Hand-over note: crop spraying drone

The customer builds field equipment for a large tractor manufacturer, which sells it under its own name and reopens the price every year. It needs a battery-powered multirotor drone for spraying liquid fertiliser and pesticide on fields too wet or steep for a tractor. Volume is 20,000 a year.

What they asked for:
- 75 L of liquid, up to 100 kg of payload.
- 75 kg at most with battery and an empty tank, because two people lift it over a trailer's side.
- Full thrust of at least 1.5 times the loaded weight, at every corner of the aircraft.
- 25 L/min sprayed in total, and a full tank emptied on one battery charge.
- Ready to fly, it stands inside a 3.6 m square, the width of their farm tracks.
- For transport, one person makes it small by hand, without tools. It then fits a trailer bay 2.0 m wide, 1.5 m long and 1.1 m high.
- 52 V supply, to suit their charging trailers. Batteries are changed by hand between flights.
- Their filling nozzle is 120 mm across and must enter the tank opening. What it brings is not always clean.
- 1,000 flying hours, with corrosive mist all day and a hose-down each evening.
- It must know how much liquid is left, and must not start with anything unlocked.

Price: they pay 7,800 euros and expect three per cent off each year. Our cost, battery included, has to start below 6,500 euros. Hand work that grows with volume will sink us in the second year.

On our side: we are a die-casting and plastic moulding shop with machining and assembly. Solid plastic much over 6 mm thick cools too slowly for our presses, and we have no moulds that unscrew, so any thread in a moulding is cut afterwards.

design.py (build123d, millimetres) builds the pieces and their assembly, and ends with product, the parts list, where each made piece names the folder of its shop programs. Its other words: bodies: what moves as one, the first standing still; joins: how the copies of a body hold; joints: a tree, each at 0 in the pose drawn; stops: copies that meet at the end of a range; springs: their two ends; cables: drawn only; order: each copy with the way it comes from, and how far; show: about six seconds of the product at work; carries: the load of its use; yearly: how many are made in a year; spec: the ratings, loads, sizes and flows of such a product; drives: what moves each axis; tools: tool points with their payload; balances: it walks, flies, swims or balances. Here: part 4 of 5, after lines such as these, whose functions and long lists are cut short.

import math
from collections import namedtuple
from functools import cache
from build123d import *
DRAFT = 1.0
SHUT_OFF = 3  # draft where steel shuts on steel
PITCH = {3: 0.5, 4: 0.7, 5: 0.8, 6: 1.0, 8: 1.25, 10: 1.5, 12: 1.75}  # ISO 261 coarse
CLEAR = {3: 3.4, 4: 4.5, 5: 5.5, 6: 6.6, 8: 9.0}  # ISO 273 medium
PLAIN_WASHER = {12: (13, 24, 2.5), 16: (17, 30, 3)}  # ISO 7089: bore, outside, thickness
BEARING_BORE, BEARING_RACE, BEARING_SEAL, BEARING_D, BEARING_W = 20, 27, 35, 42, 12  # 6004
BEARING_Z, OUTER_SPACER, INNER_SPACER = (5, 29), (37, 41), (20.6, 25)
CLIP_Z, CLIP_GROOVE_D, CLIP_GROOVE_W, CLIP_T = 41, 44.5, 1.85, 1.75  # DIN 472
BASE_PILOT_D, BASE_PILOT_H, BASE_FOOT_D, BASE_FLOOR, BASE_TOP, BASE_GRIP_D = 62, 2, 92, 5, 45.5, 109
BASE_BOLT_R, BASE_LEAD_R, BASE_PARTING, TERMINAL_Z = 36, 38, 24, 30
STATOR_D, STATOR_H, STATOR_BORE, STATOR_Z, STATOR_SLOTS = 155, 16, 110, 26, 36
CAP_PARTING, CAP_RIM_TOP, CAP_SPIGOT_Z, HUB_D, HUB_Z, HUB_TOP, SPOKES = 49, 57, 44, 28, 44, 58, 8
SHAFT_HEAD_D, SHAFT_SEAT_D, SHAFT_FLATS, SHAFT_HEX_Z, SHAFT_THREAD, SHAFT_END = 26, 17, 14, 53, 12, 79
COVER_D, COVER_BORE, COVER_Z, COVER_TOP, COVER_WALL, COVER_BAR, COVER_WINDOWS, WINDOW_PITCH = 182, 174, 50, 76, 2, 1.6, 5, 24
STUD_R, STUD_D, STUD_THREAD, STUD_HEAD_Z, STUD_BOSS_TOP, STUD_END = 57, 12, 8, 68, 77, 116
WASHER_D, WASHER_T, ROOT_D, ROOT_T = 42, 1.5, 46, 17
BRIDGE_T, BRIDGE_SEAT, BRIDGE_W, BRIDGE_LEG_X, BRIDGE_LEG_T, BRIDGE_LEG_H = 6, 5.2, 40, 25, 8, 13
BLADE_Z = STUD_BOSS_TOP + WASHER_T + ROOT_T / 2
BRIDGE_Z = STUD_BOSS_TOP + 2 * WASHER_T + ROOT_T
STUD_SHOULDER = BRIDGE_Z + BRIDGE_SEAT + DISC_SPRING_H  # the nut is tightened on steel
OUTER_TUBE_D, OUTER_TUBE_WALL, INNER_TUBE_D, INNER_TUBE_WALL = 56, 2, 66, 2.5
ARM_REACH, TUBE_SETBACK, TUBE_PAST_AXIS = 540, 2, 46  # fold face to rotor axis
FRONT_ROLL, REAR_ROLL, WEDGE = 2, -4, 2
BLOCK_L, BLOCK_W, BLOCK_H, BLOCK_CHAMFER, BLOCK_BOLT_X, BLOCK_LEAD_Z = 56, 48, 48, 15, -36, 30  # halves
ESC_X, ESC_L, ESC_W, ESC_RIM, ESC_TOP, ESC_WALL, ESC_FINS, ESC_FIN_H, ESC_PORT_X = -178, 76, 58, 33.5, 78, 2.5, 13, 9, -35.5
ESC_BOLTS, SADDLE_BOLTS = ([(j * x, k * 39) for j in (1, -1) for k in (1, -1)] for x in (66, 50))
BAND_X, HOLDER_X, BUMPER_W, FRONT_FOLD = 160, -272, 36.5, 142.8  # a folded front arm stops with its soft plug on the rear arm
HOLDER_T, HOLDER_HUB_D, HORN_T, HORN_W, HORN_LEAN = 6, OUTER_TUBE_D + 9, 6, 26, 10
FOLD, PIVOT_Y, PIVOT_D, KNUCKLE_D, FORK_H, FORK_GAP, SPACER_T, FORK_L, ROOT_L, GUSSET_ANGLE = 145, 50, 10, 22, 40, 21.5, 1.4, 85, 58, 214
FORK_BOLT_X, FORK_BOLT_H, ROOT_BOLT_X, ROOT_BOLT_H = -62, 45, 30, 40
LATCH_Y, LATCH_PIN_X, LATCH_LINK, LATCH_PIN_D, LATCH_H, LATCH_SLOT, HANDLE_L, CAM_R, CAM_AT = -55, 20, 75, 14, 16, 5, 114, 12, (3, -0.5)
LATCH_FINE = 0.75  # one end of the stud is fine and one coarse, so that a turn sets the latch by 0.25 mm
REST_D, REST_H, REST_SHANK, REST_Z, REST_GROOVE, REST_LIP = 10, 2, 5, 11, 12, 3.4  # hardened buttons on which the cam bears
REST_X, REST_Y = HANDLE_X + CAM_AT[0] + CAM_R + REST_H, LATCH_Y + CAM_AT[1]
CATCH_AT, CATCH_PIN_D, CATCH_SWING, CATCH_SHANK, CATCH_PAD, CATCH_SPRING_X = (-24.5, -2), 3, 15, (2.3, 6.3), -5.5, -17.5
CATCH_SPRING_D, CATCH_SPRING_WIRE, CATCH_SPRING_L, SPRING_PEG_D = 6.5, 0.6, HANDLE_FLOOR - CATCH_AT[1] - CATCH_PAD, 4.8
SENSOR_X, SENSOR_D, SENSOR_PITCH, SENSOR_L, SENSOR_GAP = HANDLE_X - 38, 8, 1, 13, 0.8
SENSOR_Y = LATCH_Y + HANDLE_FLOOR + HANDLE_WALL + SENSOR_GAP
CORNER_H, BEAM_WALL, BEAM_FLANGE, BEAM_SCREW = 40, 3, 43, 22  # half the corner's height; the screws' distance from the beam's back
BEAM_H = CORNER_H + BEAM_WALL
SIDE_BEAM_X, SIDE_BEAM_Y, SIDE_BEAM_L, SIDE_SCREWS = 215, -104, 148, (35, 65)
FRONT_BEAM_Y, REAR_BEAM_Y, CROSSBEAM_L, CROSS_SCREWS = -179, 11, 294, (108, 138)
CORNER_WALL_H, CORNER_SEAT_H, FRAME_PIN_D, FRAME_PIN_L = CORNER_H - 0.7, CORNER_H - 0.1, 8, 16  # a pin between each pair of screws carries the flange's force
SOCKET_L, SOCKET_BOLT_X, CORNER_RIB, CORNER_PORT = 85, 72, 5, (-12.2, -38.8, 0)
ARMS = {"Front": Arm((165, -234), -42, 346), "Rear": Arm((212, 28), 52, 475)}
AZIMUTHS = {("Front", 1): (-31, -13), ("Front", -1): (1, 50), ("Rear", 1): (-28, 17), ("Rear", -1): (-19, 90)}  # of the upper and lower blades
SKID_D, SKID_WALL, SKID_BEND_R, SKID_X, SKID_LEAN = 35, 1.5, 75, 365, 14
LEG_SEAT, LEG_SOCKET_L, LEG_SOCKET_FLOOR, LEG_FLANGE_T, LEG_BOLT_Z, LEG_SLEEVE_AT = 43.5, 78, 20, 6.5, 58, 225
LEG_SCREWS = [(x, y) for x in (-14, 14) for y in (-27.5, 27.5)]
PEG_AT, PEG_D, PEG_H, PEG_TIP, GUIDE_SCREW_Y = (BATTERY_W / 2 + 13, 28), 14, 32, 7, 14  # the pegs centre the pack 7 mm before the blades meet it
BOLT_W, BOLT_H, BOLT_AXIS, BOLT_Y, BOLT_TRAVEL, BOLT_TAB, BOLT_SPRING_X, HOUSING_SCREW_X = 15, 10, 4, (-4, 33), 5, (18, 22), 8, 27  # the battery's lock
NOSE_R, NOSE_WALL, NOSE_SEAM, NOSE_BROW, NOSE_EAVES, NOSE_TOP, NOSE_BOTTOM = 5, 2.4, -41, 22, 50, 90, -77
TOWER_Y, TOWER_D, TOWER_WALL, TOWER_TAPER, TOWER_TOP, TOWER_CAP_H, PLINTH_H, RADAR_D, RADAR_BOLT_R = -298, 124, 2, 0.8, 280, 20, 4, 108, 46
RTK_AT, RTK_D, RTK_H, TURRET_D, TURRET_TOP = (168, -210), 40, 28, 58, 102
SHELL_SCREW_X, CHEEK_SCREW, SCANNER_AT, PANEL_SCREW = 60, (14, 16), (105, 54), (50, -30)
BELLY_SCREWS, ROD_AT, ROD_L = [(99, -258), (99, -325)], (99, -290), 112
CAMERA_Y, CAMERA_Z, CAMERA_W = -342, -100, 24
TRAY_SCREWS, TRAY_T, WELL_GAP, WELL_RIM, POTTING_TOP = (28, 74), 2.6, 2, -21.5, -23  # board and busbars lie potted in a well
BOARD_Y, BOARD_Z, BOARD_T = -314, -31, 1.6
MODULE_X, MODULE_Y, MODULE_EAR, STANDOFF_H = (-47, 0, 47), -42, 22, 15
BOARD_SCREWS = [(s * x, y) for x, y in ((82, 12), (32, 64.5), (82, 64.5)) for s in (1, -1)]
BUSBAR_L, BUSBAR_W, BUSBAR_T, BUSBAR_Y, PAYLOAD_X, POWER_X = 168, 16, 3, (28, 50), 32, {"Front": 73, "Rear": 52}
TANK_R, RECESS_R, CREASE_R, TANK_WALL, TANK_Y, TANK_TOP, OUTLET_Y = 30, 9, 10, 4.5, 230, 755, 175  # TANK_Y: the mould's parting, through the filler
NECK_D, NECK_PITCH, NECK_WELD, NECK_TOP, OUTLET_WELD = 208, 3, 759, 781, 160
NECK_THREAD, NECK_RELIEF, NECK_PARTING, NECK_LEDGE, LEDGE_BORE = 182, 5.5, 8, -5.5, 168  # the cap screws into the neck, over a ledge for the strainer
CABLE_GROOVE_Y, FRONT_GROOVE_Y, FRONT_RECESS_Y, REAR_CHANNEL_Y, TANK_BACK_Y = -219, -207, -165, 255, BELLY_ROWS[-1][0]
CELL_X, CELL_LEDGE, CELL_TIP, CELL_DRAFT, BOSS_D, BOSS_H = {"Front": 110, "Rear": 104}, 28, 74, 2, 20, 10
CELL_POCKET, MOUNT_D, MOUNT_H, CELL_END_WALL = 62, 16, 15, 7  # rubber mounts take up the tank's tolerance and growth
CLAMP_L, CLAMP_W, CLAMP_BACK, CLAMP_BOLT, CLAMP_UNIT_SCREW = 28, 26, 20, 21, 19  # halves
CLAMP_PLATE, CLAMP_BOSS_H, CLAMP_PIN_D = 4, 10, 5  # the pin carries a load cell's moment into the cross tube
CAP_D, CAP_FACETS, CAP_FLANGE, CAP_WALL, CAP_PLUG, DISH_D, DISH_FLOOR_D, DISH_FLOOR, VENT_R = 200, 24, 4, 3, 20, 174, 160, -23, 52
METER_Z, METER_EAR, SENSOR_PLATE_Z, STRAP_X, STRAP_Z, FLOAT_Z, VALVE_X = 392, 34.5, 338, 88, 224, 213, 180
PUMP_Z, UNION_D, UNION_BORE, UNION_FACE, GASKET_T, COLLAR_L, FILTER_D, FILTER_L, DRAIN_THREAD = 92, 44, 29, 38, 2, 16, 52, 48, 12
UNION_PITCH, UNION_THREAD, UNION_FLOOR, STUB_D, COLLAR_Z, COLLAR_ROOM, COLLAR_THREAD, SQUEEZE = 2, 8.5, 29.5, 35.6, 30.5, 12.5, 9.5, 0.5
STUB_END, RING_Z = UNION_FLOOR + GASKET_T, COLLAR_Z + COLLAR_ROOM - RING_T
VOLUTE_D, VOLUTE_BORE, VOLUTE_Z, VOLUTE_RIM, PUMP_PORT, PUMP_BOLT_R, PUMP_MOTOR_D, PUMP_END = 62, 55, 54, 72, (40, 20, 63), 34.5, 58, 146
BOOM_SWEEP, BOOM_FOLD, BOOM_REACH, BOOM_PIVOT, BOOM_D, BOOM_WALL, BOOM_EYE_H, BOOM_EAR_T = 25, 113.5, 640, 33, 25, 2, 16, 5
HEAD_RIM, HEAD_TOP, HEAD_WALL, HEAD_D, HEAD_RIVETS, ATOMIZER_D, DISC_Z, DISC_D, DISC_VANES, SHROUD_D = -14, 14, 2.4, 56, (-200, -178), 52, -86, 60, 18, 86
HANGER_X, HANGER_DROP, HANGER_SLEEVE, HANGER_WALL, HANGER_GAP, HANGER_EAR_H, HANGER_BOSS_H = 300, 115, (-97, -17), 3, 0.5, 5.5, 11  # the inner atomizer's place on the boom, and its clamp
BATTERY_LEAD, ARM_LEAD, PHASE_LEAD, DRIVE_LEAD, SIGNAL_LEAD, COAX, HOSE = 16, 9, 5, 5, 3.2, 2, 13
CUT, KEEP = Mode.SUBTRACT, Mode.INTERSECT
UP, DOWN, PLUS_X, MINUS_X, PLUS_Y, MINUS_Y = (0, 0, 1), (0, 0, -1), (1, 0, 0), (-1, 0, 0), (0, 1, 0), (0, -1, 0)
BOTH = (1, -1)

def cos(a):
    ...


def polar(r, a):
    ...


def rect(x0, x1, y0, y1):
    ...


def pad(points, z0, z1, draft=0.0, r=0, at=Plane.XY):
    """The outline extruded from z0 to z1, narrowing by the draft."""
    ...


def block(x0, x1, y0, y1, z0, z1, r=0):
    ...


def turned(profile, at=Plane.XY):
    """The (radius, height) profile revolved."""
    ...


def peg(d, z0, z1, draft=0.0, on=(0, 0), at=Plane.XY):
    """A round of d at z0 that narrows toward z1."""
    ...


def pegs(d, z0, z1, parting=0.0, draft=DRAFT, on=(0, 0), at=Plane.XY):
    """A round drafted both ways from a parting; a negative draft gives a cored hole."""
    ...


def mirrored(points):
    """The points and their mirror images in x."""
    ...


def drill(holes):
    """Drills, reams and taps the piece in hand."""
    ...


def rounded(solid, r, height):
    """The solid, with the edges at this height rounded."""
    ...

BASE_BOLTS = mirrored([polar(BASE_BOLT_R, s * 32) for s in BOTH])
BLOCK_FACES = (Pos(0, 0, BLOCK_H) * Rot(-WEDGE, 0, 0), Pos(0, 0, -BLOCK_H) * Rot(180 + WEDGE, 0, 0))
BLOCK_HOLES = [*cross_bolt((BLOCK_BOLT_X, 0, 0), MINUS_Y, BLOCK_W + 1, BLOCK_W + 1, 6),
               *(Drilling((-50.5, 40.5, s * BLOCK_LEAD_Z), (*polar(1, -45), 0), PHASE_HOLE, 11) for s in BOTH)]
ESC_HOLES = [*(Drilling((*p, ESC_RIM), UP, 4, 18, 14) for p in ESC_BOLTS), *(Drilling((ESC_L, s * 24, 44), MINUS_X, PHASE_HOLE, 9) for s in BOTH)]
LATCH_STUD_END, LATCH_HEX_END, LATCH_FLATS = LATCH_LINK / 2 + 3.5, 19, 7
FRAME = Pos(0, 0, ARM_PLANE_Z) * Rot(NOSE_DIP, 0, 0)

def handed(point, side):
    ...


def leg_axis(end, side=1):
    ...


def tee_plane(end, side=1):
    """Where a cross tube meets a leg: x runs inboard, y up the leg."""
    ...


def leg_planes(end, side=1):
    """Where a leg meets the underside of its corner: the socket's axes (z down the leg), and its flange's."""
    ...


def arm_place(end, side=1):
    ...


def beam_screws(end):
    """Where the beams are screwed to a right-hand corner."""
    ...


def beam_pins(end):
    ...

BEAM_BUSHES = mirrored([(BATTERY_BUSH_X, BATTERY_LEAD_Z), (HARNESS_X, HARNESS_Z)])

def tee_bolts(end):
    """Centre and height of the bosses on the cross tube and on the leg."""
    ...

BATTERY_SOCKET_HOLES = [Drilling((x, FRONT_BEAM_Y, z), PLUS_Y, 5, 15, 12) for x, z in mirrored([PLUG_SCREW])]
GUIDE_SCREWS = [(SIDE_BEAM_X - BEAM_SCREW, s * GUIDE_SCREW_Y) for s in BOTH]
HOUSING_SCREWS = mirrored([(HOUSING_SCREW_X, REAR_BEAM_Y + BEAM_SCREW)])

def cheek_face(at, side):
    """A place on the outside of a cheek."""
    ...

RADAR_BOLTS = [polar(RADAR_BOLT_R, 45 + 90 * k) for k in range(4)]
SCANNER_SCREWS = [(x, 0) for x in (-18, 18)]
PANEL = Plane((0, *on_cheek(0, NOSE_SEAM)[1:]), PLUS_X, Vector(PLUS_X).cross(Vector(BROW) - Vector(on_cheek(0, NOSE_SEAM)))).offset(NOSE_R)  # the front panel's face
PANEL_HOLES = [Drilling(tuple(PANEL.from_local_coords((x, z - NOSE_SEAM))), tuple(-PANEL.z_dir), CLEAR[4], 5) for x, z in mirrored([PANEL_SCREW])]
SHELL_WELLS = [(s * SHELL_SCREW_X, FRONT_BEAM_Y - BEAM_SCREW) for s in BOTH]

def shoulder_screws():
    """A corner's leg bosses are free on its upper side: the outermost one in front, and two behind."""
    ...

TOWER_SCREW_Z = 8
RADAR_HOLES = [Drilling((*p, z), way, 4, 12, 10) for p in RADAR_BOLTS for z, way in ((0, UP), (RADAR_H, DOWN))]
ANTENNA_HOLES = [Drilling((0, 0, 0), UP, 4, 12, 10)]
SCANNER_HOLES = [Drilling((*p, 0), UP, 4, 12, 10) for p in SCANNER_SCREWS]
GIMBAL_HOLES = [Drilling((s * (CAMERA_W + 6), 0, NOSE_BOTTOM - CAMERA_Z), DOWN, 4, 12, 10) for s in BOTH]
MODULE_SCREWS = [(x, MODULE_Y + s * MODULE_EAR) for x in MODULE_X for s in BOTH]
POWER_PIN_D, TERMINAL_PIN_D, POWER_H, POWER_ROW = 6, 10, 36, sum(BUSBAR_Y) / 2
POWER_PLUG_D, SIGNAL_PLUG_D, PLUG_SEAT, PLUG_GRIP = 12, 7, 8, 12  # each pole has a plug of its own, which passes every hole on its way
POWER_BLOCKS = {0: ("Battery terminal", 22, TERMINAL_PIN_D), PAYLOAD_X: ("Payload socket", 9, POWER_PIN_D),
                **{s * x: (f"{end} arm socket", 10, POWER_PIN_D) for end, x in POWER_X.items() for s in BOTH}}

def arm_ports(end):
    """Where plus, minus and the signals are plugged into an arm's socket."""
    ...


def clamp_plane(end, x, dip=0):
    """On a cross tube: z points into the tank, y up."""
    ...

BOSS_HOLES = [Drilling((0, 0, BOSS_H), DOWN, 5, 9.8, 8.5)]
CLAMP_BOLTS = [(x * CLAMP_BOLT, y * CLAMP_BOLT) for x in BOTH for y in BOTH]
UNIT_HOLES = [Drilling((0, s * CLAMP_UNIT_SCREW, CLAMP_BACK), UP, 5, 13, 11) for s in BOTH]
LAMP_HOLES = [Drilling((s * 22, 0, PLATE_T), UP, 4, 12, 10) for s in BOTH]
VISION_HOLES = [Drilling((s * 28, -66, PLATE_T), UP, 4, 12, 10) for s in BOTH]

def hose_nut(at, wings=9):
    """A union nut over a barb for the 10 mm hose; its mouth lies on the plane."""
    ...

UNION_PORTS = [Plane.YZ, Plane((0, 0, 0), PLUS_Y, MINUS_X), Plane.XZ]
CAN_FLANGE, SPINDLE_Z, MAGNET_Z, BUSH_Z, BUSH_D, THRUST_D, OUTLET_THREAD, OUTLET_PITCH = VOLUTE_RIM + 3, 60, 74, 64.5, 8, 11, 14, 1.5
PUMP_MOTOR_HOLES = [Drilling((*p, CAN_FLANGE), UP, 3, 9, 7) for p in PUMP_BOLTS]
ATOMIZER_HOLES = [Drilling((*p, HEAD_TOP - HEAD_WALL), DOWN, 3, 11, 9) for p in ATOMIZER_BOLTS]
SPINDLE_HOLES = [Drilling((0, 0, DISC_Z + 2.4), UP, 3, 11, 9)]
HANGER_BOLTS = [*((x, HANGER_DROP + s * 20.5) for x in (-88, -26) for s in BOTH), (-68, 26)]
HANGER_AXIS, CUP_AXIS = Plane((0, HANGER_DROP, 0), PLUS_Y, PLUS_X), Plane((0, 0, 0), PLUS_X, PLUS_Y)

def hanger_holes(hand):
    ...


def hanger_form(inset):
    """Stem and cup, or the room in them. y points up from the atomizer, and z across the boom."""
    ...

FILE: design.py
def hanger_cores():
    """The room, the boom's bed and the lead's notch."""
    return [hanger_form(HEAD_WALL), peg(BOOM_D, -150, 80, at=HANGER_AXIS), peg(DRIVE_LEAD + 1, -150, -45, at=Plane.YZ)]

def hanger_half(hand, as_moulded=False):
    """One of the two shells that clamp the boom and carry the inner atomizer; the screws pass the first and hold in the second."""
    (x0, x1), y = HANGER_SLEEVE, HANGER_DROP
    high, hole = (HANGER_EAR_H, CLEAR[4]) if hand > 0 else (HANGER_BOSS_H, 2.8)
    with BuildPart() as shell:
        add([hanger_form(0), peg(BOOM_D + 2 * HANGER_WALL, -150, 0, at=HANGER_AXIS) & pad(rect(x0, x1, 0, 2 * y), 0, 30, SHUT_OFF)])
        split(bisect_by=Plane.XY.offset(HANGER_GAP))
        web = [(x0 + 1, y + 27), (x0 + 26, y + 34), (x1 - 26, y + 34), (x1 - 1, y + 27), (x1 - 1, y - 27), (-40, y - 45), (-45, 10), (-74, 20), (x0 + 1, y - 24)]
        add([pad(web, HANGER_GAP, HANGER_WALL, SHUT_OFF, 5), *(peg(9, HANGER_GAP, high, DRAFT, p) for p in HANGER_BOLTS)])
        add([*hanger_cores(), *(peg(hole, HANGER_GAP, high, -DRAFT, p) for p in HANGER_BOLTS)], mode=CUT)
        if hand < 0:
            mirror(about=Plane.XY, mode=Mode.REPLACE)
        if not as_moulded:
            drill(hanger_holes(hand))
    return shell.part


def make_hanger_shell_a():
    return hanger_half(1)


def make_hanger_shell_b():
    return hanger_half(-1)


def make_atomizer_motor():
    r = ATOMIZER_D / 2
    with BuildPart() as case:
        add(turned([(0, HEAD_TOP - HEAD_WALL), (20, HEAD_TOP - HEAD_WALL), (20, HEAD_RIM - 1), (r + 2, HEAD_RIM - 1), (r + 2, -24), (r, -24), (r, -56), (r - 4, -60), (11, -60), (11, -68),
                    (3.03, -68), (3.03, -30), (0, -30)]))
        add([peg(14, -20, -30, on=(0, -46), at=Plane.YZ), hose_nut(Plane((-42, 0, -46), PLUS_Y, MINUS_X))])
        drill(ATOMIZER_HOLES)
    return case.part


def make_atomizer_shaft():
    with BuildPart() as shaft:
        add(peg(6, DISC_Z + 2.4, -30.2))
        add(block(2.4, 4, -4, 4, DISC_Z, DISC_Z + 11), mode=CUT)
        drill(SPINDLE_HOLES)
    return shaft.part


def make_atomizer_bumper():
    with BuildPart() as bumper:
        add(pegs(ATOMIZER_D + 7, -4, 4, draft=8))
        add(pegs(ATOMIZER_D - 1.4, -4, 4, draft=-0.6), mode=CUT)
    return bumper.part


def make_spray_disc():
    with BuildPart() as disc:
        add([peg(DISC_D, 0, 2.4), peg(11, 2.4, 10, DRAFT)])
        vane = pad(rect(14, DISC_D / 2 - 0.5, -0.8, 0.8), 2.4, 11, DRAFT)
        with PolarLocations(0, DISC_VANES):
            add(vane)
        with PolarLocations(DISC_D / 2, DISC_VANES, 180 / DISC_VANES):  # notches divide the liquid
            Hole(2)
        add([peg(6.02, 2.4, 10, -0.55).cut(pad(rect(2.41, 4, -4, 4), 2.4, 11, 0.55)), peg(CLEAR[3], 0, 2.4)], mode=CUT)
    return disc.part


def disc_cover_room():
    return rounded(turned([(0, 0), (27, 0), (22, 10), (0, 10)]), 1.5, 10).fuse(peg(26, 10, 12))


def make_disc_cover():
    with BuildPart() as cover:
        add(rounded(turned([(0, 0), (SHROUD_D / 2, 0), (SHROUD_D / 2, 1.5), (28.3, 2.8), (23.4, 12), (0, 12)]), 1.5, 2.8))
        add(disc_cover_room(), mode=CUT)
    return cover.part


# ---------------------------------------------------------------- where each copy stands, in the order of assembly
PIECES, PLACES, BODIES = {}, {}, {"frame": []}
JOINS, JOINTS, STOPS, SPRINGS, DRIVES, CABLES, ORDER = [], [], [], [], [], [], []
FLIP = Rot(180, 0, 0)


def made(material, finish, *names, **words):
    for name in names:
        PIECES[name] = {"folder": name.lower().replace(" ", "_"), "material": material, "finish": finish, **words}


def bought(name, what, finish=None, **words):
    PIECES[name] = {"bought": what, **({"finish": finish} if finish else {}), **words}


def thread(male, d, start, end, pitch=None):
    return {"male": male, "d": d, "pitch": pitch or PITCH[d], "from": list(start), "to": list(end)}


def tapped(holes):
    return [thread(False, h.d, h.at, Vector(h.at) + Vector(h.along) * h.thread) for h in holes if h.thread]


def spot(place, point=(0, 0, 0)):
    return [round(v, 4) for v in (place * Pos(*point)).position]


def heading(place, way):
    return [round(v, 7) for v in ((place * Pos(*way)).position - place.position).normalized()]


def put(piece, place, body="frame"):
    PLACES.setdefault(piece, []).append(place)
    BODIES.setdefault(body, []).append(f"{piece}-{len(PLACES[piece])}")
    return BODIES[body][-1]


def step(copies, place, way=UP, travel=40, steps=ORDER):
    steps.append({"put": copies, "from": heading(place, way), "travel": travel})


def route(copies, place, moves, steps=ORDER, **words):
    """A way in of several straight moves, given from the place outward."""
    steps.append({"put": copies, "path": [[round(v, 4) for v in Vector(spot(place, move)) - place.position] for move in moves], **words})


def mount(piece, place, body="frame", way=UP, travel=40, steps=ORDER, **joins):
    """Places a copy, fits it from a way in its own axes, and joins it (glue=copy, press=copy ...)."""
    copy = put(piece, place, body)
    step([copy], place, way, travel, steps)
    JOINS.extend([copy, other, how] for how, other in joins.items())
    return copy


def screws(kind, d, length, place, heads, out=UP, body="frame", steps=ORDER):
    """Screws whose heads bear at these points and look along out."""
    name = f"{kind} screw M{d}x{length}"
    grade = A4 if d <= (5 if kind == "Cap" else 4) else {"finish": "zinc steel"}  # the frame's are class 10.9 in zinc flake; all have a locking patch
    bought(name, f"{'ISO4762' if kind == 'Cap' else 'ISO7380'} M{d}x{length}", **grade)
    copies = [put(name, place * Plane(p, z_dir=out).location, body) for p in heads]
    step(copies, place, out, length + 2, steps)
    return copies


def nuts(d, place, seats, out=UP, body="frame", steps=ORDER):
    bought(f"Lock nut M{d}", f"ISO7040 M{d}", **(A4 if d <= 5 else {"finish": "blackened steel"}))
    copies = [put(f"Lock nut M{d}", place * Plane(p, z_dir=out).location, body) for p in seats]
    step(copies, place, out, 2 * d + 4, steps)
    return copies


def group(name, steps=ORDER):
    """Steps that are done aside."""
    steps.append({"group": name, "steps": []})
    return steps[-1]["steps"]


def hinge(name, on, place, point=(0, 0, 0), axis=UP, **words):
    JOINTS.append({"name": name, "type": "hinge", "on": on, "moves": name, "at": spot(place, point), "axis": heading(place, axis), **words})


def slide(name, on, place, axis, travel):
    JOINTS.append({"name": name, "type": "slide", "on": on, "moves": name, "at": spot(place), "axis": heading(place, axis), "range": [0, travel]})


def spring(piece, place, length, on, against, way=UP, travel=40, steps=ORDER):
    """A coil that stands on one body and presses against another."""
    copy = mount(piece, place, on, way, travel, steps)
    SPRINGS.append({"copy": copy, "from": [on, spot(place)], "to": [against, spot(place, (0, 0, length))]})


def run(place, *stations, body="frame", side=1):
    """A stretch of a cable's way. Each station is a point and the direction there; side mirrors them in x."""
    return [[body, spot(place, tuple(handed(p, side))), heading(place, tuple(handed(way, side)))] for p, way in stations]


def beside(way, up=0.0, left=0.0, normal=UP):
    """The way of a neighbour in the same bundle."""
    n = Vector(normal)
    return [[body, [round(v, 3) for v in Vector(p) + n * up + n.cross(Vector(d)) * left], d] for body, p, d in way]


def strands(way, d, across):
    """The ways of three wires of diameter d that lie together."""
    ways, u = [[], [], []], Vector(across)
    for body, p, along in way:
        v = Vector(along).cross(u).normalized()
        u = v.cross(Vector(along))
        for k, strand in enumerate(ways):
            a, b = polar(d / 2 / cos(30), 120 * k)
            strand.append([body, [round(c, 3) for c in Vector(p) + u * a + v * b], along])
    return ways


def cable(d, way, finish="black rubber"):
    CABLES.append({"d": d, "finish": finish, "through": way})


DIE_CAST, WROUGHT, NYLON, STAINLESS = "aluminium A380", "aluminium 6061-T6", "PA6-GF30", "stainless steel 304"
SATIN = "#2a2d33 paint"
A4 = {"finish": "stainless steel", "material": "stainless steel A4-80"}  # small fasteners, which the spray wets
BLACK_PAINT, BLACK, PALE, GREY, CARBON = "#23272e paint", "#202329 plastic", "#dcdfe3 plastic", "#8f989f plastic", "#2b3038 plastic"


made(DIE_CAST, "aluminium", "Motor base")
made(DIE_CAST, BLACK_PAINT, "Rotor cap")
made("alloy steel 42CrMo4", "zinc steel", "Motor shaft")
made("bolt steel 23MnB4", "zinc steel", "Blade stud")
made("steel C45", "steel", "Bearing spacer", "Shaft spacer")
made(WROUGHT, SATIN, "Blade bridge")
made(NYLON, PALE, "Cooling cover", "Motor guard")
made(NYLON, "#39475c plastic", "Blade CCW", "Blade CW", "Blade spar CCW", "Blade spar CW")
made("acetal (POM)", BLACK, "Blade washer")
bought("Stator", "frameless outrunner motor 155 x 16, 60 rpm/V, 52 V 6 kW, class H winding for 126 A in its fan's air", "copper", material="electrical steel M270-35A", grams=1000)
bought("Magnet ring", PIECES["Stator"]["bought"], "#e2e4e8 paint", material="mild steel S235", grams=480)
bought("Bearing inner ring", "BEARING 6004")  # 6004-2RS in clearance C3, as both rings are pressed
bought("Bearing outer ring", "BEARING 6004")
bought("Bearing circlip", "bore circlip DIN 472 42 x 1.75", "blackened steel", material="spring steel", grams=5, flexible=True)
bought("Hub washer", "ISO7089 M16", "zinc steel")
bought("Washer M12", "ISO7089 M12", "zinc steel")
bought("Disc spring", "disc spring DIN 2093 B, 25 x 12.2 x 0.9, 860 N", "zinc steel", material="spring steel 51CrV4", grams=2.6)
bought("Flange nut", "flange lock nut DIN 6926 M8, class 10", "zinc steel", material="steel", grams=7, threads=[thread(False, STUD_THREAD, (0, 0, 0), (0, 0, 9.4))])
BLADE_FOLD, BLADE_STOW, STOW_SPLAY = 105, 91, {"upper": 17, "lower": 15}  # the splay lets the front and the rear blades pass each other
SPIN = {}  # each rotor's sense, seen from above
STOWED = {}  # rotors turned and blades folded to lie along their arms


def motor(name, arm, face, upper, azimuth, blade):
    """One motor on a face of its block, with blades that point along the azimuth."""
    aside = group(name + " base")
    base = mount("Motor base", face, arm, steps=aside)
    mount("Grommet", face * Pos(-BASE_LEAD_R, 0, BASE_FLOOR), arm, steps=aside, press=base)
    way = Vector(heading(face.inverse(), (*polar(1, azimuth), 0)))
    hub = face * Rot(0, 0, math.degrees(math.atan2(way.Y, way.X)))
    spindle = group(name + " spindle", aside)
    shaft = mount("Motor shaft", hub, name, steps=spindle)
    for z in BEARING_Z:  # each is pressed on by its inner ring, and both go into the base by their outer rings
        outer, inner = put("Bearing outer ring", face * Pos(0, 0, z), arm), put("Bearing inner ring", face * Pos(0, 0, z), name)
        step([outer, inner], face, travel=85, steps=spindle)
        JOINS.extend([[outer, base, "press"], [shaft, inner, "press"]])
        if z == BEARING_Z[0]:
            mount("Shaft spacer", face * Pos(0, 0, z + BEARING_W), name, travel=70, steps=spindle)
            mount("Bearing spacer", face * Pos(0, 0, z + BEARING_W), arm, travel=70, steps=spindle)
    step([f"@{name} spindle"], face, travel=50, steps=aside)
    mount("Bearing circlip", face * Pos(0, 0, CLIP_Z), arm, travel=45, steps=aside, snap=base)
    stator = mount("Stator", face, arm, steps=aside, glue=base)
    step([f"@{name} base"], face)
    screws("Cap", 6, 16, face, [(*p, BASE_FLOOR) for p in BASE_BOLTS], body=arm)
    aside = group(name + " bell")
    cap = mount("Rotor cap", hub, name, steps=aside)
    bell = mount("Magnet ring", hub, name, DOWN, steps=aside, glue=cap)
    pivots = [hub * Rot(0, 0, a) * Pos(STUD_R, 0, 0) for a in (0, 180)]
    for pivot in pivots:
        mount("Blade stud", pivot, name, DOWN, 100, aside, press=cap)
    mount("Hub washer", hub * Pos(0, 0, CLIP_Z), name, travel=45)
    step([f"@{name} bell"], face, travel=70)
    mount("Washer M12", hub * Pos(0, 0, HUB_TOP), name)
    nuts(SHAFT_THREAD, hub, [(0, 0, HUB_TOP + PLAIN_WASHER[SHAFT_THREAD][2])], body=name)  # 55 N m: 23 kN, and 85 MPa on the hub
    mount("Cooling cover", hub, name, travel=70)
    screws("Button", 4, 10, hub, [(0, s * STUD_R, COVER_TOP) for s in BOTH], body=name)
    for k, pivot in enumerate(pivots, 1):
        washer = mount("Blade washer", pivot * Pos(0, 0, STUD_BOSS_TOP), name)
        root = pivot * Pos(0, 0, BLADE_Z) * (Rot() if upper else FLIP)
        aside = group(f"{name} blade {k}")
        spar = mount(blade.replace(" ", " spar "), root, f"{name} blade {k}", steps=aside)
        copy = mount(blade, root, f"{name} blade {k}", steps=aside, overmould=spar)
        step([f"@{name} blade {k}"], pivot, travel=45)
        mount("Blade washer", pivot * Pos(0, 0, BRIDGE_Z - WASHER_T), name)
        hinge(f"{name} blade {k}", name, root, range=[-BLADE_FOLD, BLADE_FOLD], holds_by=[washer, copy])
    mount("Blade bridge", hub * Pos(0, 0, BRIDGE_Z), name)
    for piece, z in (("Disc spring", BRIDGE_Z + BRIDGE_SEAT), ("Flange nut", STUD_SHOULDER)):
        step([put(piece, pivot * Pos(0, 0, z), name) for pivot in pivots], hub, travel=20)
    hinge(name, arm, face, (0, 0, STATOR_Z), UP if upper else DOWN)
    SPIN[name] = 1 if blade == "Blade CCW" else -1
    DRIVES.append({"joint": name, "by": [stator, bell], "rated": 20, "peak": 30, "speed": 12600})


made(DIE_CAST, BLACK_PAINT, "Motor block", "Hinge fork", "Arm root")
made("stainless steel 420", "stainless steel", "Latch handle")
made(NYLON, BLACK, "Safety catch")
made(STAINLESS, "stainless steel", "Catch spring")
made(DIE_CAST, "#b4bac1 paint", "Controller case")
made(NYLON, BLACK, "Controller saddle", "Controller strap")
made("TPE", "#33373d plastic", "Block plug", "Front blade holder", "Rear blade holder")
made(STAINLESS, "stainless steel", "Hinge pin", "Latch pin", "Handle pin", "Latch stud")  # cold-worked, as A2-70
made("acetal (POM)", BLACK, "Hinge spacer")
for name, fine in (("Latch pin", 0), ("Handle pin", LATCH_FINE)):
    PIECES[name]["threads"] = [thread(False, 6, (LATCH_PIN_D / 2, 0, 0), (-LATCH_PIN_D / 2, 0, 0), fine)]
PIECES["Latch stud"]["threads"] = [thread(True, 6, (0, 0, s * LATCH_STUD_END), (0, 0, s * (LATCH_HEX_END + 1)), LATCH_FINE * (s < 0)) for s in BOTH]
for end in ("Front right", "Front left", "Rear right", "Rear left"):
    bought(f"{end} tube", f"carbon fibre tube 56 x 2, cut and drilled, {end.lower()}", CARBON, material="carbon fibre", grams=305)
bought("Speed controller", "potted sensorless motor controller 14S 150 A, 250 A peak, with current limit, CAN", BLACK, material="aluminium", grams=160)
for name, what, grams in (("Grommet", "grommet 11 x 14", 0.6), ("Port sleeve", "cable bush 22 x 25 x 12", 2), ("Sensor grommet", "grommet 3.2 x 10", 0.5),
                          ("Inner fold liner", "edge bush 58 x 61", 4), ("Outer fold liner", "edge bush 49 x 52", 3),
                          ("Corner liner", "tapered cable sleeve, bore 22 to 25, 52 long", 5)):
    bought(name, f"EPDM {what}", "black rubber", material="rubber EPDM", grams=grams)
bought("Rest button", "rest button 10 x 2, shank 5, hardened and ground", "stainless steel", material="stainless steel 420", grams=1.8)
bought("Catch pin", "slotted spring pin ISO 8752 3 x 32, heavy duty", "stainless steel", material="spring steel", grams=1.1)
bought("Washer M6", "large washer ISO 7093 6.4 x 18 x 1.6", "stainless steel", material=STAINLESS, grams=2.8)
bought("Arm sensor", "short inductive proximity sensor M8 x 1, 2 mm range on steel, 12 V", "stainless steel", grams=4,
       threads=[thread(True, SENSOR_D, (0, 0, 0), (0, 0, SENSOR_L), SENSOR_PITCH)])


def outer_arm(name, end, side, joint, inner_tube, azimuths):
    """Hinge, latch, tube, controllers and motors. joint lies in the fold's face."""
    front = end == "Front"
    fold = joint * (Rot() if (side > 0) == front else FLIP)
    tip = joint * Pos(ARM_REACH, 0, 0) * (Rot() if side > 0 else FLIP) * Rot(side * (FRONT_ROLL if front else REAR_ROLL), 0, 0)
    arm, link, lever, safety = (f"{name} {part}" for part in ("arm", "latch link", "latch handle", "safety catch"))
    mount("Sensor grommet", fold * Plane((SENSOR_X, -INNER_TUBE_D / 2, 0), z_dir=MINUS_Y).location, travel=10, press=inner_tube)
    fork = mount("Hinge fork", fold, way=PLUS_X, travel=110, glue=inner_tube)
    mount("Inner fold liner", fold * Plane.YZ.offset(-TUBE_SETBACK).location, press=inner_tube)
    buttons = [mount("Rest button", fold * Plane((REST_X, REST_Y, s * REST_Z), z_dir=MINUS_X).location, travel=10, press=fork) for s in BOTH]
    screws("Cap", 6, 90, fold, [(FORK_BOLT_X, 0, FORK_BOLT_H)])
    mount("Arm sensor", fold * Plane((SENSOR_X, SENSOR_Y, 0), z_dir=PLUS_Y).location, way=DOWN, travel=20)  # it sees the steel handle only when that is shut
    aside = group(arm)
    tube = mount(f"{name.capitalize()} tube", tip * Pos(TUBE_SETBACK - ARM_REACH, 0, 0), arm, steps=aside)
    lean = Rot(side * (90 - HORN_LEAN), 0, 0) if front else Plane((0, 0, 0), UP, MINUS_X).location
    mount(f"{end} blade holder", tip * Pos(HOLDER_X, 0, 0) * lean, arm, MINUS_X if front else UP, 290, aside, press=tube)
    root = mount("Arm root", fold, arm, MINUS_X, 70, aside, glue=tube)
    screws("Cap", 6, 80, fold, [(ROOT_BOLT_X, 0, ROOT_BOLT_H)], UP, arm, aside)
    mount("Outer fold liner", fold * Plane((TUBE_SETBACK, 0, 0), z_dir=MINUS_X).location, arm, steps=aside, press=tube)
    motor_block = mount("Motor block", tip, arm, PLUS_X, 115, aside, glue=tube)
    screws("Cap", 6, 90, tip, [(BLOCK_BOLT_X, -BLOCK_W - 1, 0)], MINUS_Y, arm, aside)
    plug = mount("Block plug", tip * Plane.YZ.offset(BLOCK_L).location, arm, steps=aside, press=motor_block)
    for hole in BLOCK_HOLES[2:]:
        mount("Grommet", tip * Plane(hole.at, z_dir=-Vector(hole.along)).offset(-0.4).location, arm, travel=10, steps=aside, press=motor_block)
    box = tip * Pos(ESC_X, 0, 0) * Rot(-90, 0, 0)
    potted = group(f"{name} controllers", aside)
    case = mount("Controller case", box, arm, steps=potted)
    for s, hole in zip(BOTH, ESC_HOLES[4:]):
        mount("Grommet", box * Plane(hole.at, z_dir=PLUS_X).location, arm, steps=potted, press=case)
        mount("Speed controller", box * Pos(0, s * 23, ESC_TOP - ESC_WALL), arm, DOWN, steps=potted, glue=case)  # the case is then potted
    lid = group(f"{name} saddle", potted)
    saddle = mount("Controller saddle", box, arm, steps=lid, clamp=tube)
    mount("Port sleeve", box * Pos(ESC_PORT_X, 0, ESC_RIM), arm, steps=lid, press=saddle)  # it lines the carbon tube's hole too
    step([f"@{name} saddle"], box, DOWN, steps=potted)
    screws("Button", 4, 12, box, [(*p, ESC_RIM - ESC_WALL) for p in ESC_BOLTS], DOWN, arm, potted)
    step([f"@{name} controllers"], box, steps=aside)
    mount("Controller strap", box * Rot(0, 0, 180 * (side > 0)), arm, DOWN, steps=aside, clamp=tube)
    screws("Cap", 4, 16, box, [(*p, -3.5) for p in SADDLE_BOLTS], DOWN, arm, aside)
    step([f"@{arm}"], fold, PLUS_X, 50)
    pivot = joint * Pos(0, PIVOT_Y if (side > 0) == front else -PIVOT_Y, 0)
    for z in (FORK_GAP - SPACER_T, -FORK_GAP):
        step([put("Hinge spacer", pivot * Pos(0, 0, z))], fold, PLUS_Y, 30)
    mount("Hinge pin", pivot, travel=90)
    mount("Washer M6", pivot * Pos(0, 0, -FORK_H - 1.6), way=DOWN)
    screws("Cap", 6, 12, pivot, [(0, 0, -FORK_H - 1.6)], DOWN)
    anchor, cam = fold * Pos(LATCH_PIN_X, LATCH_Y, 0), fold * Pos(LATCH_PIN_X - LATCH_LINK, LATCH_Y, 0)
    mount("Latch pin", anchor, link)
    mount("Latch stud", anchor * Plane.YZ.offset(-LATCH_LINK / 2).location, link, DOWN, 90)  # set to 4.5 kN with the handle shut, and thread-locked
    aside = group(lever)
    handle = mount("Latch handle", cam, lever, steps=aside)
    mount("Handle pin", cam, link, steps=aside)
    route([f"@{lever}"], cam, [(-12, 0, 0), (0, -30, 0)])
    rocker = cam * Pos(*CATCH_AT)
    spring("Catch spring", rocker * Plane((CATCH_SPRING_X, CATCH_PAD + CATCH_SPRING_L, 0), z_dir=MINUS_Y).location, CATCH_SPRING_L, lever, safety)
    catch = put("Safety catch", rocker, safety)
    route([catch], rocker, [(*polar(-4.1, 90 - CATCH_SWING), 0), (0, -30, 0)], turn={"at": spot(rocker), "axis": heading(rocker, DOWN), "angle": CATCH_SWING})
    mount("Catch pin", rocker, lever, press=handle)
    hinge(safety, lever, rocker, axis=DOWN, range=[0, CATCH_SWING])
    STOPS.extend({"joint": safety, "at": angle, "between": [catch, handle]} for angle in (0, CATCH_SWING))
    hinge(lever, link, cam, range=[0, 120], after={safety: CATCH_SWING}, holds_by=[catch, fork])
    hinge(link, arm, anchor, range=[0, 90], after={safety: CATCH_SWING, lever: 120}, holds_by="hand")
    hinge(arm, "frame", fold, (0, PIVOT_Y, 0), range=[0, FRONT_FOLD if front else FOLD], after={safety: CATCH_SWING, lever: 120, link: 45},
          holds_by=[handle, buttons[0]])  # the latch holds it open; folded, a transport strap holds it
    STOPS.extend([{"joint": arm, "at": 0, "between": [root, fork]}, {"joint": lever, "at": 0, "between": [handle, inner_tube]}])
    rear_tube = f"Rear inner tube-{BOTH.index(side) + 1}"
    STOPS.append({"joint": arm, "at": FRONT_FOLD, "between": [plug, rear_tube]} if front else {"joint": arm, "at": FOLD, "between": [root, fork]})
    for s, face in zip(BOTH, BLOCK_FACES):
        mount("Motor guard", tip * face * Rot(0, 0, s * 90), arm)
    across = math.degrees(math.atan2(*heading(joint, PLUS_Y)[1::-1]))
    hands = ("Blade CW", "Blade CCW")[::1 if (side > 0) == front else -1]
    for level, face, azimuth, blade in zip(("upper", "lower"), BLOCK_FACES[::side], azimuths, hands):
        motor(f"{name} {level} rotor", arm, tip * face, level == "upper", azimuth, blade)
        turn = (across - azimuth + 90) % 180 - 90
        inboard = math.copysign(BLADE_STOW, cos(azimuth + turn - across))
        STOWED.update({f"{name} {level} rotor": round(turn) - side * STOW_SPLAY[level], f"{name} {level} rotor blade 1": inboard, f"{name} {level} rotor blade 2": -inboard})
    return fold, tip


made(DIE_CAST, BLACK_PAINT, "Front corner", "Rear corner", "Front leg socket", "Rear leg socket")
made(WROUGHT, SATIN, "Side beam", "Front crossbeam", "Rear crossbeam", "Right skid", "Left skid", "Front cross tube", "Rear cross tube")
made(DIE_CAST, BLACK_PAINT, "Front tee shell A", "Front tee shell B", "Rear tee shell A", "Rear tee shell B")
made(NYLON, BLACK, "Battery guide", "Battery bolt")
made(DIE_CAST, BLACK_PAINT, "Bolt housing")
for end, grams in (("Front", 265), ("Rear", 365)):
    bought(f"{end} inner tube", f"carbon fibre tube 66 x 2.5, cut and drilled, {end.lower()}", CARBON, material="carbon fibre", grams=grams)
bought("Clinch nut", "CLINCH M4")
bought("Clinch nut M5", "CLINCH M5")
bought("Frame pin", "slotted spring pin ISO 8752 8 x 16, heavy duty", "stainless steel", material="spring steel", grams=3.8)
bought("Harness bush", "EPDM cable bush 25 x 28", "black rubber", material="rubber EPDM", grams=1)
bought("Battery", "lithium-ion flight battery 14S 52 V 41 Ah, 650 A, 1,300 A for 10 s, with switch, fuse, thermistors and protection board on CAN", "#59616b plastic",
       material="PC", grams=14700)
bought("Battery socket", "blade battery socket 60 V 650 A, 1,300 A for 10 s, two data pins", BLACK, material="PBT-GF30 V0", grams=260, threads=tapped(BATTERY_SOCKET_HOLES))
SIDES = {1: "right", -1: "left"}


def hoops(aside):
    """They are screwed to the frame before it is lowered over the tank."""
    for side, name in SIDES.items():
        steps = group(f"{name} hoop", aside)
        hoop = mount(f"{name.title()} skid", Pos(), steps=steps)
        foot, way = leg_axis("Front", side)
        mount("Leg sleeve", Plane(foot + way * LEG_SLEEVE_AT, z_dir=way).location, travel=460, steps=steps, press=hoop)
        for end in ARMS:
            socket = leg_planes(end, side)[0].location
            mount(f"{end} leg socket", socket, way=DOWN, travel=70, steps=steps)
            screws("Cap", 5, 50, socket, [(22.5, 0, LEG_BOLT_Z)], PLUS_X, steps=steps)
        step([f"@{name} hoop"], FRAME, DOWN, steps=aside)
        for end in ARMS:
            screws("Cap", 5, 16, leg_planes(end, side)[1].location, [(*p, LEG_FLANGE_T) for p in LEG_SCREWS], steps=aside)


def tees(end, side):
    at = tee_plane(end, side).location
    out = math.copysign(1, heading(at, UP)[1] * at.position.Y)
    for shell, s in zip("AB", BOTH):
        route([put(f"{end} tee shell {shell}", at)], at, [(0, 0, s * SKID_D / 2), (-120, 0, 0)])
    for length, bolts in ((45, tee_bolts(end)[:1]), (50, tee_bolts(end)[1:])):
        screws("Cap", 5, length, at, [(*p, out * h) for p, h in bolts], (0, 0, out))
        nuts(5, at, [(*p, -out * h) for p, h in bolts], (0, 0, -out))


def nutted(piece, at, distance, name, aside):
    """A beam with two clinch nuts under its upper flange."""
    steps = group(name, aside)
    rail = mount(piece, at, steps=steps)
    for s in BOTH:
        mount("Clinch nut M5", at * Pos(s * distance, BEAM_SCREW, CORNER_H) * FLIP, travel=10, steps=steps, press=rail)
    return f"@{name}"


def battery_lock(aside):
    name, at = "battery bolt", FRAME * Pos(0, 0, BEAM_H)
    steps = group(name, aside)
    housing = mount("Bolt housing", at, steps=steps)
    sprung = group("sprung bolt", steps)
    bolt = mount("Battery bolt", at, name, steps=sprung)
    for s in BOTH:
        spring("Catch spring", at * Plane((s * BOLT_SPRING_X, BOLT_Y[1] + CATCH_SPRING_L, BOLT_AXIS), z_dir=MINUS_Y).location, CATCH_SPRING_L, "frame", name, DOWN, steps=sprung)
    step(["@sprung bolt"], at, DOWN, steps=steps)
    step([f"@{name}"], at, steps=aside)
    screws("Button", 5, 12, at, [(*p, 3) for p in HOUSING_SCREWS], steps=aside)
    slide(name, "frame", at * Pos(0, BOLT_TAB[0], BOLT_AXIS), PLUS_Y, BOLT_TRAVEL)
    STOPS.extend({"joint": name, "at": end, "between": [bolt, housing]} for end in (0, BOLT_TRAVEL))


def centre_frame():
    aside = group("centre frame")
    corners = {}
    front, rear = FRAME * Pos(0, FRONT_BEAM_Y, 0) * Rot(0, 0, 180), FRAME * Pos(0, REAR_BEAM_Y, 0)
    crossbeam = mount("Front crossbeam", front, steps=aside)
    for x, z in BEAM_BUSHES:
        mount("Harness bush", front * Plane((x, BEAM_WALL, z), z_dir=PLUS_Y).location, steps=aside, press=crossbeam)
    for p in SHELL_WELLS:
        mount("Clinch nut", FRAME * Pos(*p, CORNER_H) * FLIP, travel=10, steps=aside, press=crossbeam)
    for end in ARMS:
        for side in BOTH:
            corners[end, side] = put(f"{end} corner", arm_place(end, side) * (Rot() if side > 0 else FLIP))
            step([corners[end, side]], FRAME, MINUS_Y if end == "Front" else PLUS_Y, 110, aside)
            if end == "Front":
                mount("Port sleeve", PLACES["Front corner"][-1] * Plane(CORNER_PORT, z_dir=MINUS_Y).offset(-0.3).location, steps=aside, press=corners[end, side])
                at = FRAME * Pos(side * SIDE_BEAM_X, SIDE_BEAM_Y, 0) * Rot(0, 0, side * 90)
                step([nutted("Side beam", at, GUIDE_SCREW_Y, f"{SIDES[side]} beam", aside)], at, MINUS_Y, 60, aside)
    step([nutted("Rear crossbeam", rear, HOUSING_SCREW_X, "rear beam", aside)], rear, MINUS_Y, 60, aside)
    for s in BOTH:
        for (end, side), casting in corners.items():
            for p, rail in zip(beam_pins(end), (f"{end} crossbeam-1", f"Side beam-{BOTH.index(side) + 1}")):
                pin = mount("Frame pin", FRAME * Pos(side * p[0], p[1], s * (BEAM_H - FRAME_PIN_L / 2)), way=(0, 0, s), travel=20, steps=aside, press=casting)
                JOINS.append([pin, rail, "press"])
        screws("Button", 5, 12, FRAME, [(*p, s * BEAM_H) for end in ARMS for p in mirrored(beam_screws(end))], (0, 0, s), steps=aside)
    guides = []
    for at in (FRAME * Pos(0, SIDE_BEAM_Y, 0) * Rot(0, 0, a) for a in (0, 180)):
        guides.append(mount("Battery guide", at, steps=aside))
        screws("Button", 5, 12, at, [(*p, BEAM_H + 3) for p in GUIDE_SCREWS], steps=aside)
    battery_lock(aside)
    mount("Battery socket", FRAME, way=PLUS_Y, steps=aside)
    screws("Button", 5, 12, front, [(h.at[0], BEAM_WALL, h.at[2]) for h in BATTERY_SOCKET_HOLES], PLUS_Y, steps=aside)
    return aside, corners, guides


def arms(corners):
    places = {}
    for (end, side), casting in corners.items():
        at = arm_place(end, side)
        if end == "Rear":
            mount("Corner liner", at * Plane.YZ.location, travel=165, press=casting)
        tube = mount(f"{end} inner tube", at * (Rot() if (side > 0) == (end == "Front") else FLIP), way=PLUS_X, travel=95, glue=casting)
        if end == "Rear":
            mount("Arm band", at * Plane.YZ.offset(BAND_X).location, travel=330, press=tube)
        screws("Cap", 6, 90, at, [(SOCKET_BOLT_X, 0, side * FORK_BOLT_H)], (0, 0, side))
        places[end, side] = outer_arm(f"{end.lower()} {SIDES[side]}", end, side, at * Pos(ARMS[end].length, 0, 0), tube, AZIMUTHS[end, side])
    for joint in JOINTS:
        if joint["name"].endswith(" arm"):
            joint["after"].update(STOWED)
    for side in SIDES.values():  # the front arms fold first
        front, rear = (j for j in JOINTS if j["name"].endswith(f"{side} arm"))
        rear["after"].update({**front["after"], front["name"]: FRONT_FOLD})
    return places


made("ASA", "#e3e6e8 plastic", "Upper shell", "Lower shell", "Right shoulder", "Left shoulder")
made("ASA", "#a3adb5 plastic", "Radome", "Tower cap")
made(DIE_CAST, "aluminium", "Nose frame")
made("FR4", "green plastic", "Distribution board")
made("copper", "tin", "Busbar")
bought("Tower radar", "rotating phased-array radar 52 V 18 W", BLACK, material="aluminium", grams=620, threads=tapped(RADAR_HOLES))
bought("Positioning antenna", "RTK helix antenna 40 mm", GREY, material="ASA", grams=30, threads=tapped(ANTENNA_HOLES))
bought("Laser scanner", "dome lidar 12 V 6 W", "#4a5058 paint", material="aluminium", grams=190, threads=tapped(SCANNER_HOLES))
bought("Radio antenna", "rod antenna 2.4 and 5.8 GHz", BLACK, material="TPE", grams=14, threads=[thread(True, 5, (0, 0, 0), (0, 0, 7))])
bought("Camera gimbal", "pilot camera with tilt servo 12 V 4 W", GREY, material="aluminium", grams=70, threads=tapped(GIMBAL_HOLES))
bought("Pilot camera", PIECES["Camera gimbal"]["bought"], BLACK, material="aluminium", grams=45)
bought("Power plug", "sealed single-pole keyed plug 12 mm, 60 V 300 A, for 25 mm2", "#e8762c plastic", material="PA6-GF30 V0", grams=8)
bought("Signal plug", "sealed five-pole keyed plug 7 mm", BLACK, material="PA6-GF30 V0", grams=1.5)
for end, entry in zip(ARMS, ("side", "end")):
    bought(f"{end} arm socket", f"sealed busbar socket 60 V 300 A with a 300 A fuse and five signal pins, {entry} entry", "#e8762c plastic", material="PA6-GF30 V0", grams=80)
bought("Payload socket", "sealed busbar socket and plug 60 V with a 100 A fuse and eight signal pins", BLACK, material="PA6-GF30 V0", grams=42)
bought("Standoff", "brass hexagon pillar M3 x 15, stud 6 long, tapped 7 deep", "brass", material="brass", grams=3.2,
       threads=[thread(True, 3, (0, 0, 0), (0, 0, -6)), thread(False, 3, (0, 0, STANDOFF_H), (0, 0, STANDOFF_H - 7))])
bought("Potting", "two-part silicone potting compound, poured", "#4a4f55 plastic", material="silicone", grams=330)
bought("Battery terminal", "sealed two-pole bolt terminal 60 V 650 A, 1,300 A for 10 s, two data pins", BLACK, material="PA6-GF30 V0", grams=120)
for name, what in (("Avionics", "flight controller with IMU, barometer and RTK receiver 12 V 8 W"), ("Radio", "radio link 12 V 5 W"), ("Spray", "spray controller 12 V 3 W")):
    bought(f"{name} module", what, "aluminium", material="aluminium", grams=85)


def power_place(x):
    return FRAME * Pos(x, BOARD_Y + POWER_ROW, BOARD_Z + BOARD_T + BUSBAR_T) * Rot(0, 0, 180 * (x == -POWER_X["Front"]))

def nose(aside):
    tray = mount("Nose frame", FRAME, way=MINUS_Y, travel=70, steps=aside)
    screws("Button", 5, 12, FRAME, [(*p, -BEAM_H) for p in mirrored([(x, FRONT_BEAM_Y - BEAM_SCREW) for x in TRAY_SCREWS])], DOWN, steps=aside)
    deck, steps = FRAME * Pos(0, BOARD_Y, BOARD_Z + BOARD_T), group("board", aside)
    board = mount("Distribution board", deck * Pos(0, 0, -BOARD_T), steps=steps)
    bars = [mount("Busbar", deck * Pos(0, y, 0), steps=steps, solder=board) for y in BUSBAR_Y]
    blocks = {x: mount(name, power_place(x), steps=steps) for x, (name, _, _) in POWER_BLOCKS.items()}
    JOINS.extend([copy, busbar, "solder"] for copy in blocks.values() for busbar in bars)
    step(["@board"], FRAME, steps=aside)
    screws("Cap", 3, 6, deck, [(*p, 0) for p in BOARD_SCREWS], steps=aside)
    step([put("Standoff", deck * Pos(*p)) for p in MODULE_SCREWS], deck, travel=10, steps=aside)
    aside.append({"put": [put("Potting", FRAME)], "in_place": "poured"})
    JOINS.append(["Potting-1", tray, "glue"])
    for name, x in zip(("Radio", "Avionics", "Spray"), MODULE_X):
        mount(f"{name} module", deck * Pos(x, MODULE_Y, STANDOFF_H), steps=aside)
    screws("Cap", 3, 8, deck, [(*p, STANDOFF_H + 2.4) for p in MODULE_SCREWS], steps=aside)
    steps, eye = group("chin", aside), FRAME * Pos(0, CAMERA_Y, CAMERA_Z)
    mount("Lower shell", FRAME, steps=steps)
    gimbal, camera = put("Camera gimbal", eye), put("Pilot camera", eye, "camera tilt")
    step([gimbal, camera], eye, DOWN, steps=steps)
    screws("Button", 4, 10, FRAME, [(s * (CAMERA_W + 6), CAMERA_Y, NOSE_BOTTOM + NOSE_WALL) for s in BOTH], steps=steps)
    step(["@chin"], FRAME, DOWN, 90, aside)
    screws("Button", 4, 8, FRAME, [h.at for h in PANEL_HOLES], tuple(PANEL.z_dir), steps=aside)
    screws("Button", 4, 8, FRAME, [(*p, -CORNER_H - NOSE_WALL) for p in mirrored(BELLY_SCREWS)], DOWN, steps=aside)
    for p in mirrored([ROD_AT]):
        mount("Radio antenna", FRAME * Pos(*p, -CORNER_H), way=DOWN, steps=aside)
    hinge("camera tilt", "frame", eye, axis=PLUS_X, range=[-15, 90])
    DRIVES.append({"joint": "camera tilt", "by": [gimbal, camera], "rated": 0.05, "peak": 0.1, "speed": 90})
    return blocks


def hood(blocks):
    """It goes on once the arms are plugged in."""
    for end, side in CORNERS:
        x = side * POWER_X[end]
        for at, d in sorted(arm_ports(end), key=lambda port: port[0].position.Z):
            plug = put("Power plug" if d == POWER_PLUG_D else "Signal plug", power_place(x) * at)
            route([plug], power_place(x) * at, [(0, 0, PLUG_SEAT + 1), (0, 100, 0)])
            JOINS.append([plug, blocks[x], "press"])
    steps = group("hood")
    mount("Upper shell", FRAME, steps=steps)
    tower, cheek = FRAME * Pos(0, TOWER_Y, NOSE_TOP), FRAME * cheek_face(SCANNER_AT, -1).location
    mount("Tower radar", tower * Pos(0, 0, PLINTH_H), steps=steps)
    screws("Button", 4, 10, tower, [(*p, PLINTH_H - NOSE_WALL) for p in RADAR_BOLTS], DOWN, steps=steps)
    mount("Radome", tower, travel=190, steps=steps)
    cap = FRAME * Pos(0, TOWER_Y, TOWER_TOP - TOWER_CAP_H)
    mount("Tower cap", cap, steps=steps)
    screws("Button", 4, 10, cap, [(*p, TOWER_SCREW_Z) for p in RADAR_BOLTS], steps=steps)
    for p in mirrored([RTK_AT]):
        mount("Positioning antenna", FRAME * Pos(*p, TURRET_TOP), steps=steps)
        screws("Button", 4, 10, FRAME, [(*p, TURRET_TOP - NOSE_WALL)], DOWN, steps=steps)
    mount("Laser scanner", cheek, steps=steps)
    screws("Button", 4, 10, cheek, [(*p, -NOSE_WALL) for p in SCANNER_SCREWS], DOWN, steps=steps)
    step(["@hood"], FRAME, travel=110)
    screws("Button", 4, 8, FRAME, [(*p, BEAM_H + NOSE_WALL) for p in SHELL_WELLS])
    for side in BOTH:
        screws("Button", 4, 8, FRAME * cheek_face(CHEEK_SCREW, side).location, [(0, 0, 0)])
        mount(f"{SIDES[side].title()} shoulder", FRAME, travel=130)
        screws("Button", 5, 12, FRAME, [(side * x, y, LEG_SEAT + NOSE_WALL) for x, y in shoulder_screws()])


# The threads of neck, caps, tee and collars are turned after moulding
made("HDPE", "#f0f0ec plastic", "Tank")
made("HDPE", "#f0f0ec plastic", "Filler neck", threads=[thread(False, NECK_THREAD, (0, 0, NECK_TOP - NECK_WELD - NECK_RELIEF), (0, 0, 0), NECK_PITCH)])
made("PP", "#efebdd plastic", "Filler cap", threads=[thread(True, NECK_THREAD, (0, 0, -CAP_PLUG), (0, 0, -1.5 * NECK_PITCH), NECK_PITCH)])
made("PP", "#d8c9a0 plastic", "Strainer", "Outlet filter")
made("TPE", "#f08a4b plastic", "Atomizer bumper")
made("TPE", BLACK, "Pump strap", "Leg sleeve", "Arm band")
made(NYLON, BLACK, "Boom sleeve", "Boom collar")
made(STAINLESS, "stainless steel", "Lock spring")
made("rubber FKM", "black rubber", "Cap gasket", "Union gasket", "Drain gasket")
made(DIE_CAST, BLACK_PAINT, "Clamp seat", "Clamp cap", "Boom bracket", "Boom knuckle")
made("aluminium 5052-H32", SATIN, "Sensor plate")
made("PP-GF30", BLACK, "Outlet tee", threads=[thread(True, FILTER_D, (0, 0, FILTER_L), (0, 0, FILTER_L - 18), UNION_PITCH),
                                              *(thread(True, UNION_D, at.z_dir * UNION_FACE, at.z_dir * (UNION_FACE - UNION_THREAD), UNION_PITCH) for at in UNION_PORTS)])
made("PP-GF30", BLACK, "Union collar", threads=[thread(False, UNION_D, (0, 0, 0), (0, 0, COLLAR_THREAD), UNION_PITCH)])
made("PP-GF30", BLACK, "Drain cap", threads=[thread(False, FILTER_D, (0, 0, 0), (0, 0, DRAIN_THREAD), UNION_PITCH)])
made("PP-GF30", BLACK, "Pump housing", "Pump can", "Impeller")
made(WROUGHT, SATIN, "Boom tube")
made(NYLON, "#3a4048 plastic", "Boom head", "Hanger shell A", "Hanger shell B")
made("acetal (POM)", BLACK, "Spray disc", "Disc cover")
bought("Tank boss", "HDPE spin-weld boss with blind M5 insert", "#f0f0ec plastic", material="HDPE", grams=5, threads=tapped(BOSS_HOLES))
bought("Outlet nipple", "HDPE spin-weld nipple 36 mm, grooved for a union", "#f0f0ec plastic", material="HDPE", grams=16)
bought("Vent valve", "umbrella vent valve 20 mm", "#6d6a62 plastic", material="silicone", grams=2)
bought("Load cell", "beam load cell 100 kg", "aluminium", material="aluminium", grams=90, threads=tapped(UNIT_HOLES))
bought("Tank mount", "rubber-metal buffer 16 x 15, M5 stud and M5 nut", "black rubber", material="rubber EPDM", grams=8,
       threads=[thread(True, 5, (0, 0, 0), (0, 0, -7)), thread(False, 5, (0, 0, MOUNT_H), (0, 0, MOUNT_H - 6.5))])
bought("Clamp pin", "slotted spring pin ISO 8752 5 x 40, heavy duty", "stainless steel", material="spring steel", grams=4)
bought("Rear radar", "millimetre-wave radar 12 V 4 W", GREY, material="ASA", grams=110, threads=tapped(UNIT_HOLES))
bought("Lamp", "LED work lamp 52 V 20 W", BLACK_PAINT, material="aluminium", grams=170, threads=tapped(LAMP_HOLES))
bought("Vision unit", "stereo vision unit and payload cable hub 52 V 12 W, which feeds the tank's sensors", BLACK, material="aluminium", grams=280, threads=tapped(VISION_HOLES))
bought("Flow meter", "two-channel electromagnetic flow meter 12 V, 20 L/min each", BLACK, material="PP", grams=190)
bought("Empty float", "side-entry float switch with HDPE weld flange", BLACK, material="HDPE", grams=16)
bought("Solenoid valve", "solenoid valve 12 V 4 W, normally shut, FKM, two outlets, on a 30 mm pipe clip", BLACK, material="PA6", grams=130)
bought("Union ring", "stainless snap ring for a 36 mm shaft, 34 x 40 x 1.3", "stainless steel", material="spring steel", grams=3, flexible=True)
bought("Pump O-ring", "O-ring 52 x 2 FKM", "black rubber", material="rubber FKM", grams=1)
bought("Pump spindle", "alumina pump spindle 5 x 35 with thrust head", "white plastic", material="ceramic", grams=3)
bought("Impeller magnet", "encapsulated six-pole neodymium ring magnet 23.5 x 13 x 14 with D bore", BLACK, material="neodymium", grams=27)
bought("Pump motor", "brushless pump motor with driver and magnet coupling 52 V 250 W", BLACK, material="aluminium", grams=330, threads=tapped(PUMP_MOTOR_HOLES))
bought("Pump rotor", PIECES["Pump motor"]["bought"], "steel", material="steel", grams=90)
bought("Impeller bush", "flanged carbon-graphite pump bush 5 x 8 x 26", BLACK, material="graphite", grams=1.5)
bought("Hose elbow", "swivel elbow M14 x 1.5 with FKM O-ring, barb and nut for 10 mm hose", BLACK, material="PP", grams=9,
       threads=[thread(True, OUTLET_THREAD, (0, 0, 0), (0, 0, -7), OUTLET_PITCH)])
bought("Blind rivet body", "blind rivet 4 x 10, dome, aluminium, grip 5 to 6.5", "aluminium", material="aluminium AlMg3.5", grams=0.38, set=True)
bought("Blind rivet mandrel", PIECES["Blind rivet body"]["bought"], "zinc steel", material="mild steel", grams=0.43)
bought("Tube liner", "EPDM grommet sleeve 19 x 21 x 16", "black rubber", material="rubber EPDM", grams=1.5)
bought("Boom washer", "NYLON M6")
bought("Atomizer motor", "sealed brushless atomizer motor with driver and feed channel 52 V 600 W", BLACK_PAINT, material="aluminium", grams=390, threads=tapped(ATOMIZER_HOLES))
bought("Atomizer shaft", PIECES["Atomizer motor"]["bought"], "stainless steel", material=STAINLESS, grams=11, threads=tapped(SPINDLE_HOLES))
TEE = Pos(0, OUTLET_Y, PUMP_Z) * Rot(-90, 0, 0)
SENSOR_PLATE = Plane((0, FRONT_RECESS_Y - BOSS_H, SENSOR_PLATE_Z), PLUS_X, MINUS_Y).location
METER = Plane((0, REAR_CHANNEL_Y + BOSS_H, METER_Z), MINUS_X, PLUS_Y).location
REAR_TUBE_Y = tee_plane("Rear").origin.Y
CELLS = {(end, s): clamp_plane(end, s * CELL_X[end]).location for end in ARMS for s in BOTH}
REAR_RADAR = clamp_plane("Rear", 0, 145).location


def seated(at, steps=ORDER):
    """A clamp's seat, screwed to the unit that it carries."""
    copy = mount("Clamp seat", at, way=DOWN, steps=steps)
    screws("Button", 5, 12, at, [(*h.at[:2], CLAMP_BACK - CLAMP_PLATE) for h in UNIT_HOLES], DOWN, steps=steps)
    return copy


def capped(copy, at, tube, steps=ORDER):
    JOINS.append([copy, tube, "clamp"])
    mount("Clamp cap", at, way=DOWN, steps=steps, clamp=tube)
    screws("Cap", 4, 20, at, [(*p, -CLAMP_BOSS_H) for p in CLAMP_BOLTS], DOWN, steps=steps)


def union(at, stub, steps):
    """A collar, its ring and the gasket on a stub. at lies in the middle of the tee."""
    mount("Union collar", at * Pos(0, 0, COLLAR_Z), way=DOWN, steps=steps)
    mount("Union ring", at * Pos(0, 0, RING_Z), way=DOWN, steps=steps, snap=stub)
    mount("Union gasket", at * Pos(0, 0, UNION_FLOOR - SQUEEZE / 2), way=DOWN, steps=steps)


def pump_place(side):
    return Plane((0, OUTLET_Y, PUMP_Z), UP, (side, 0, 0)).location


def elbow_place(side):
    return Pos(*spot(pump_place(side), PUMP_PORT)) * Rot(0, 0, 90)
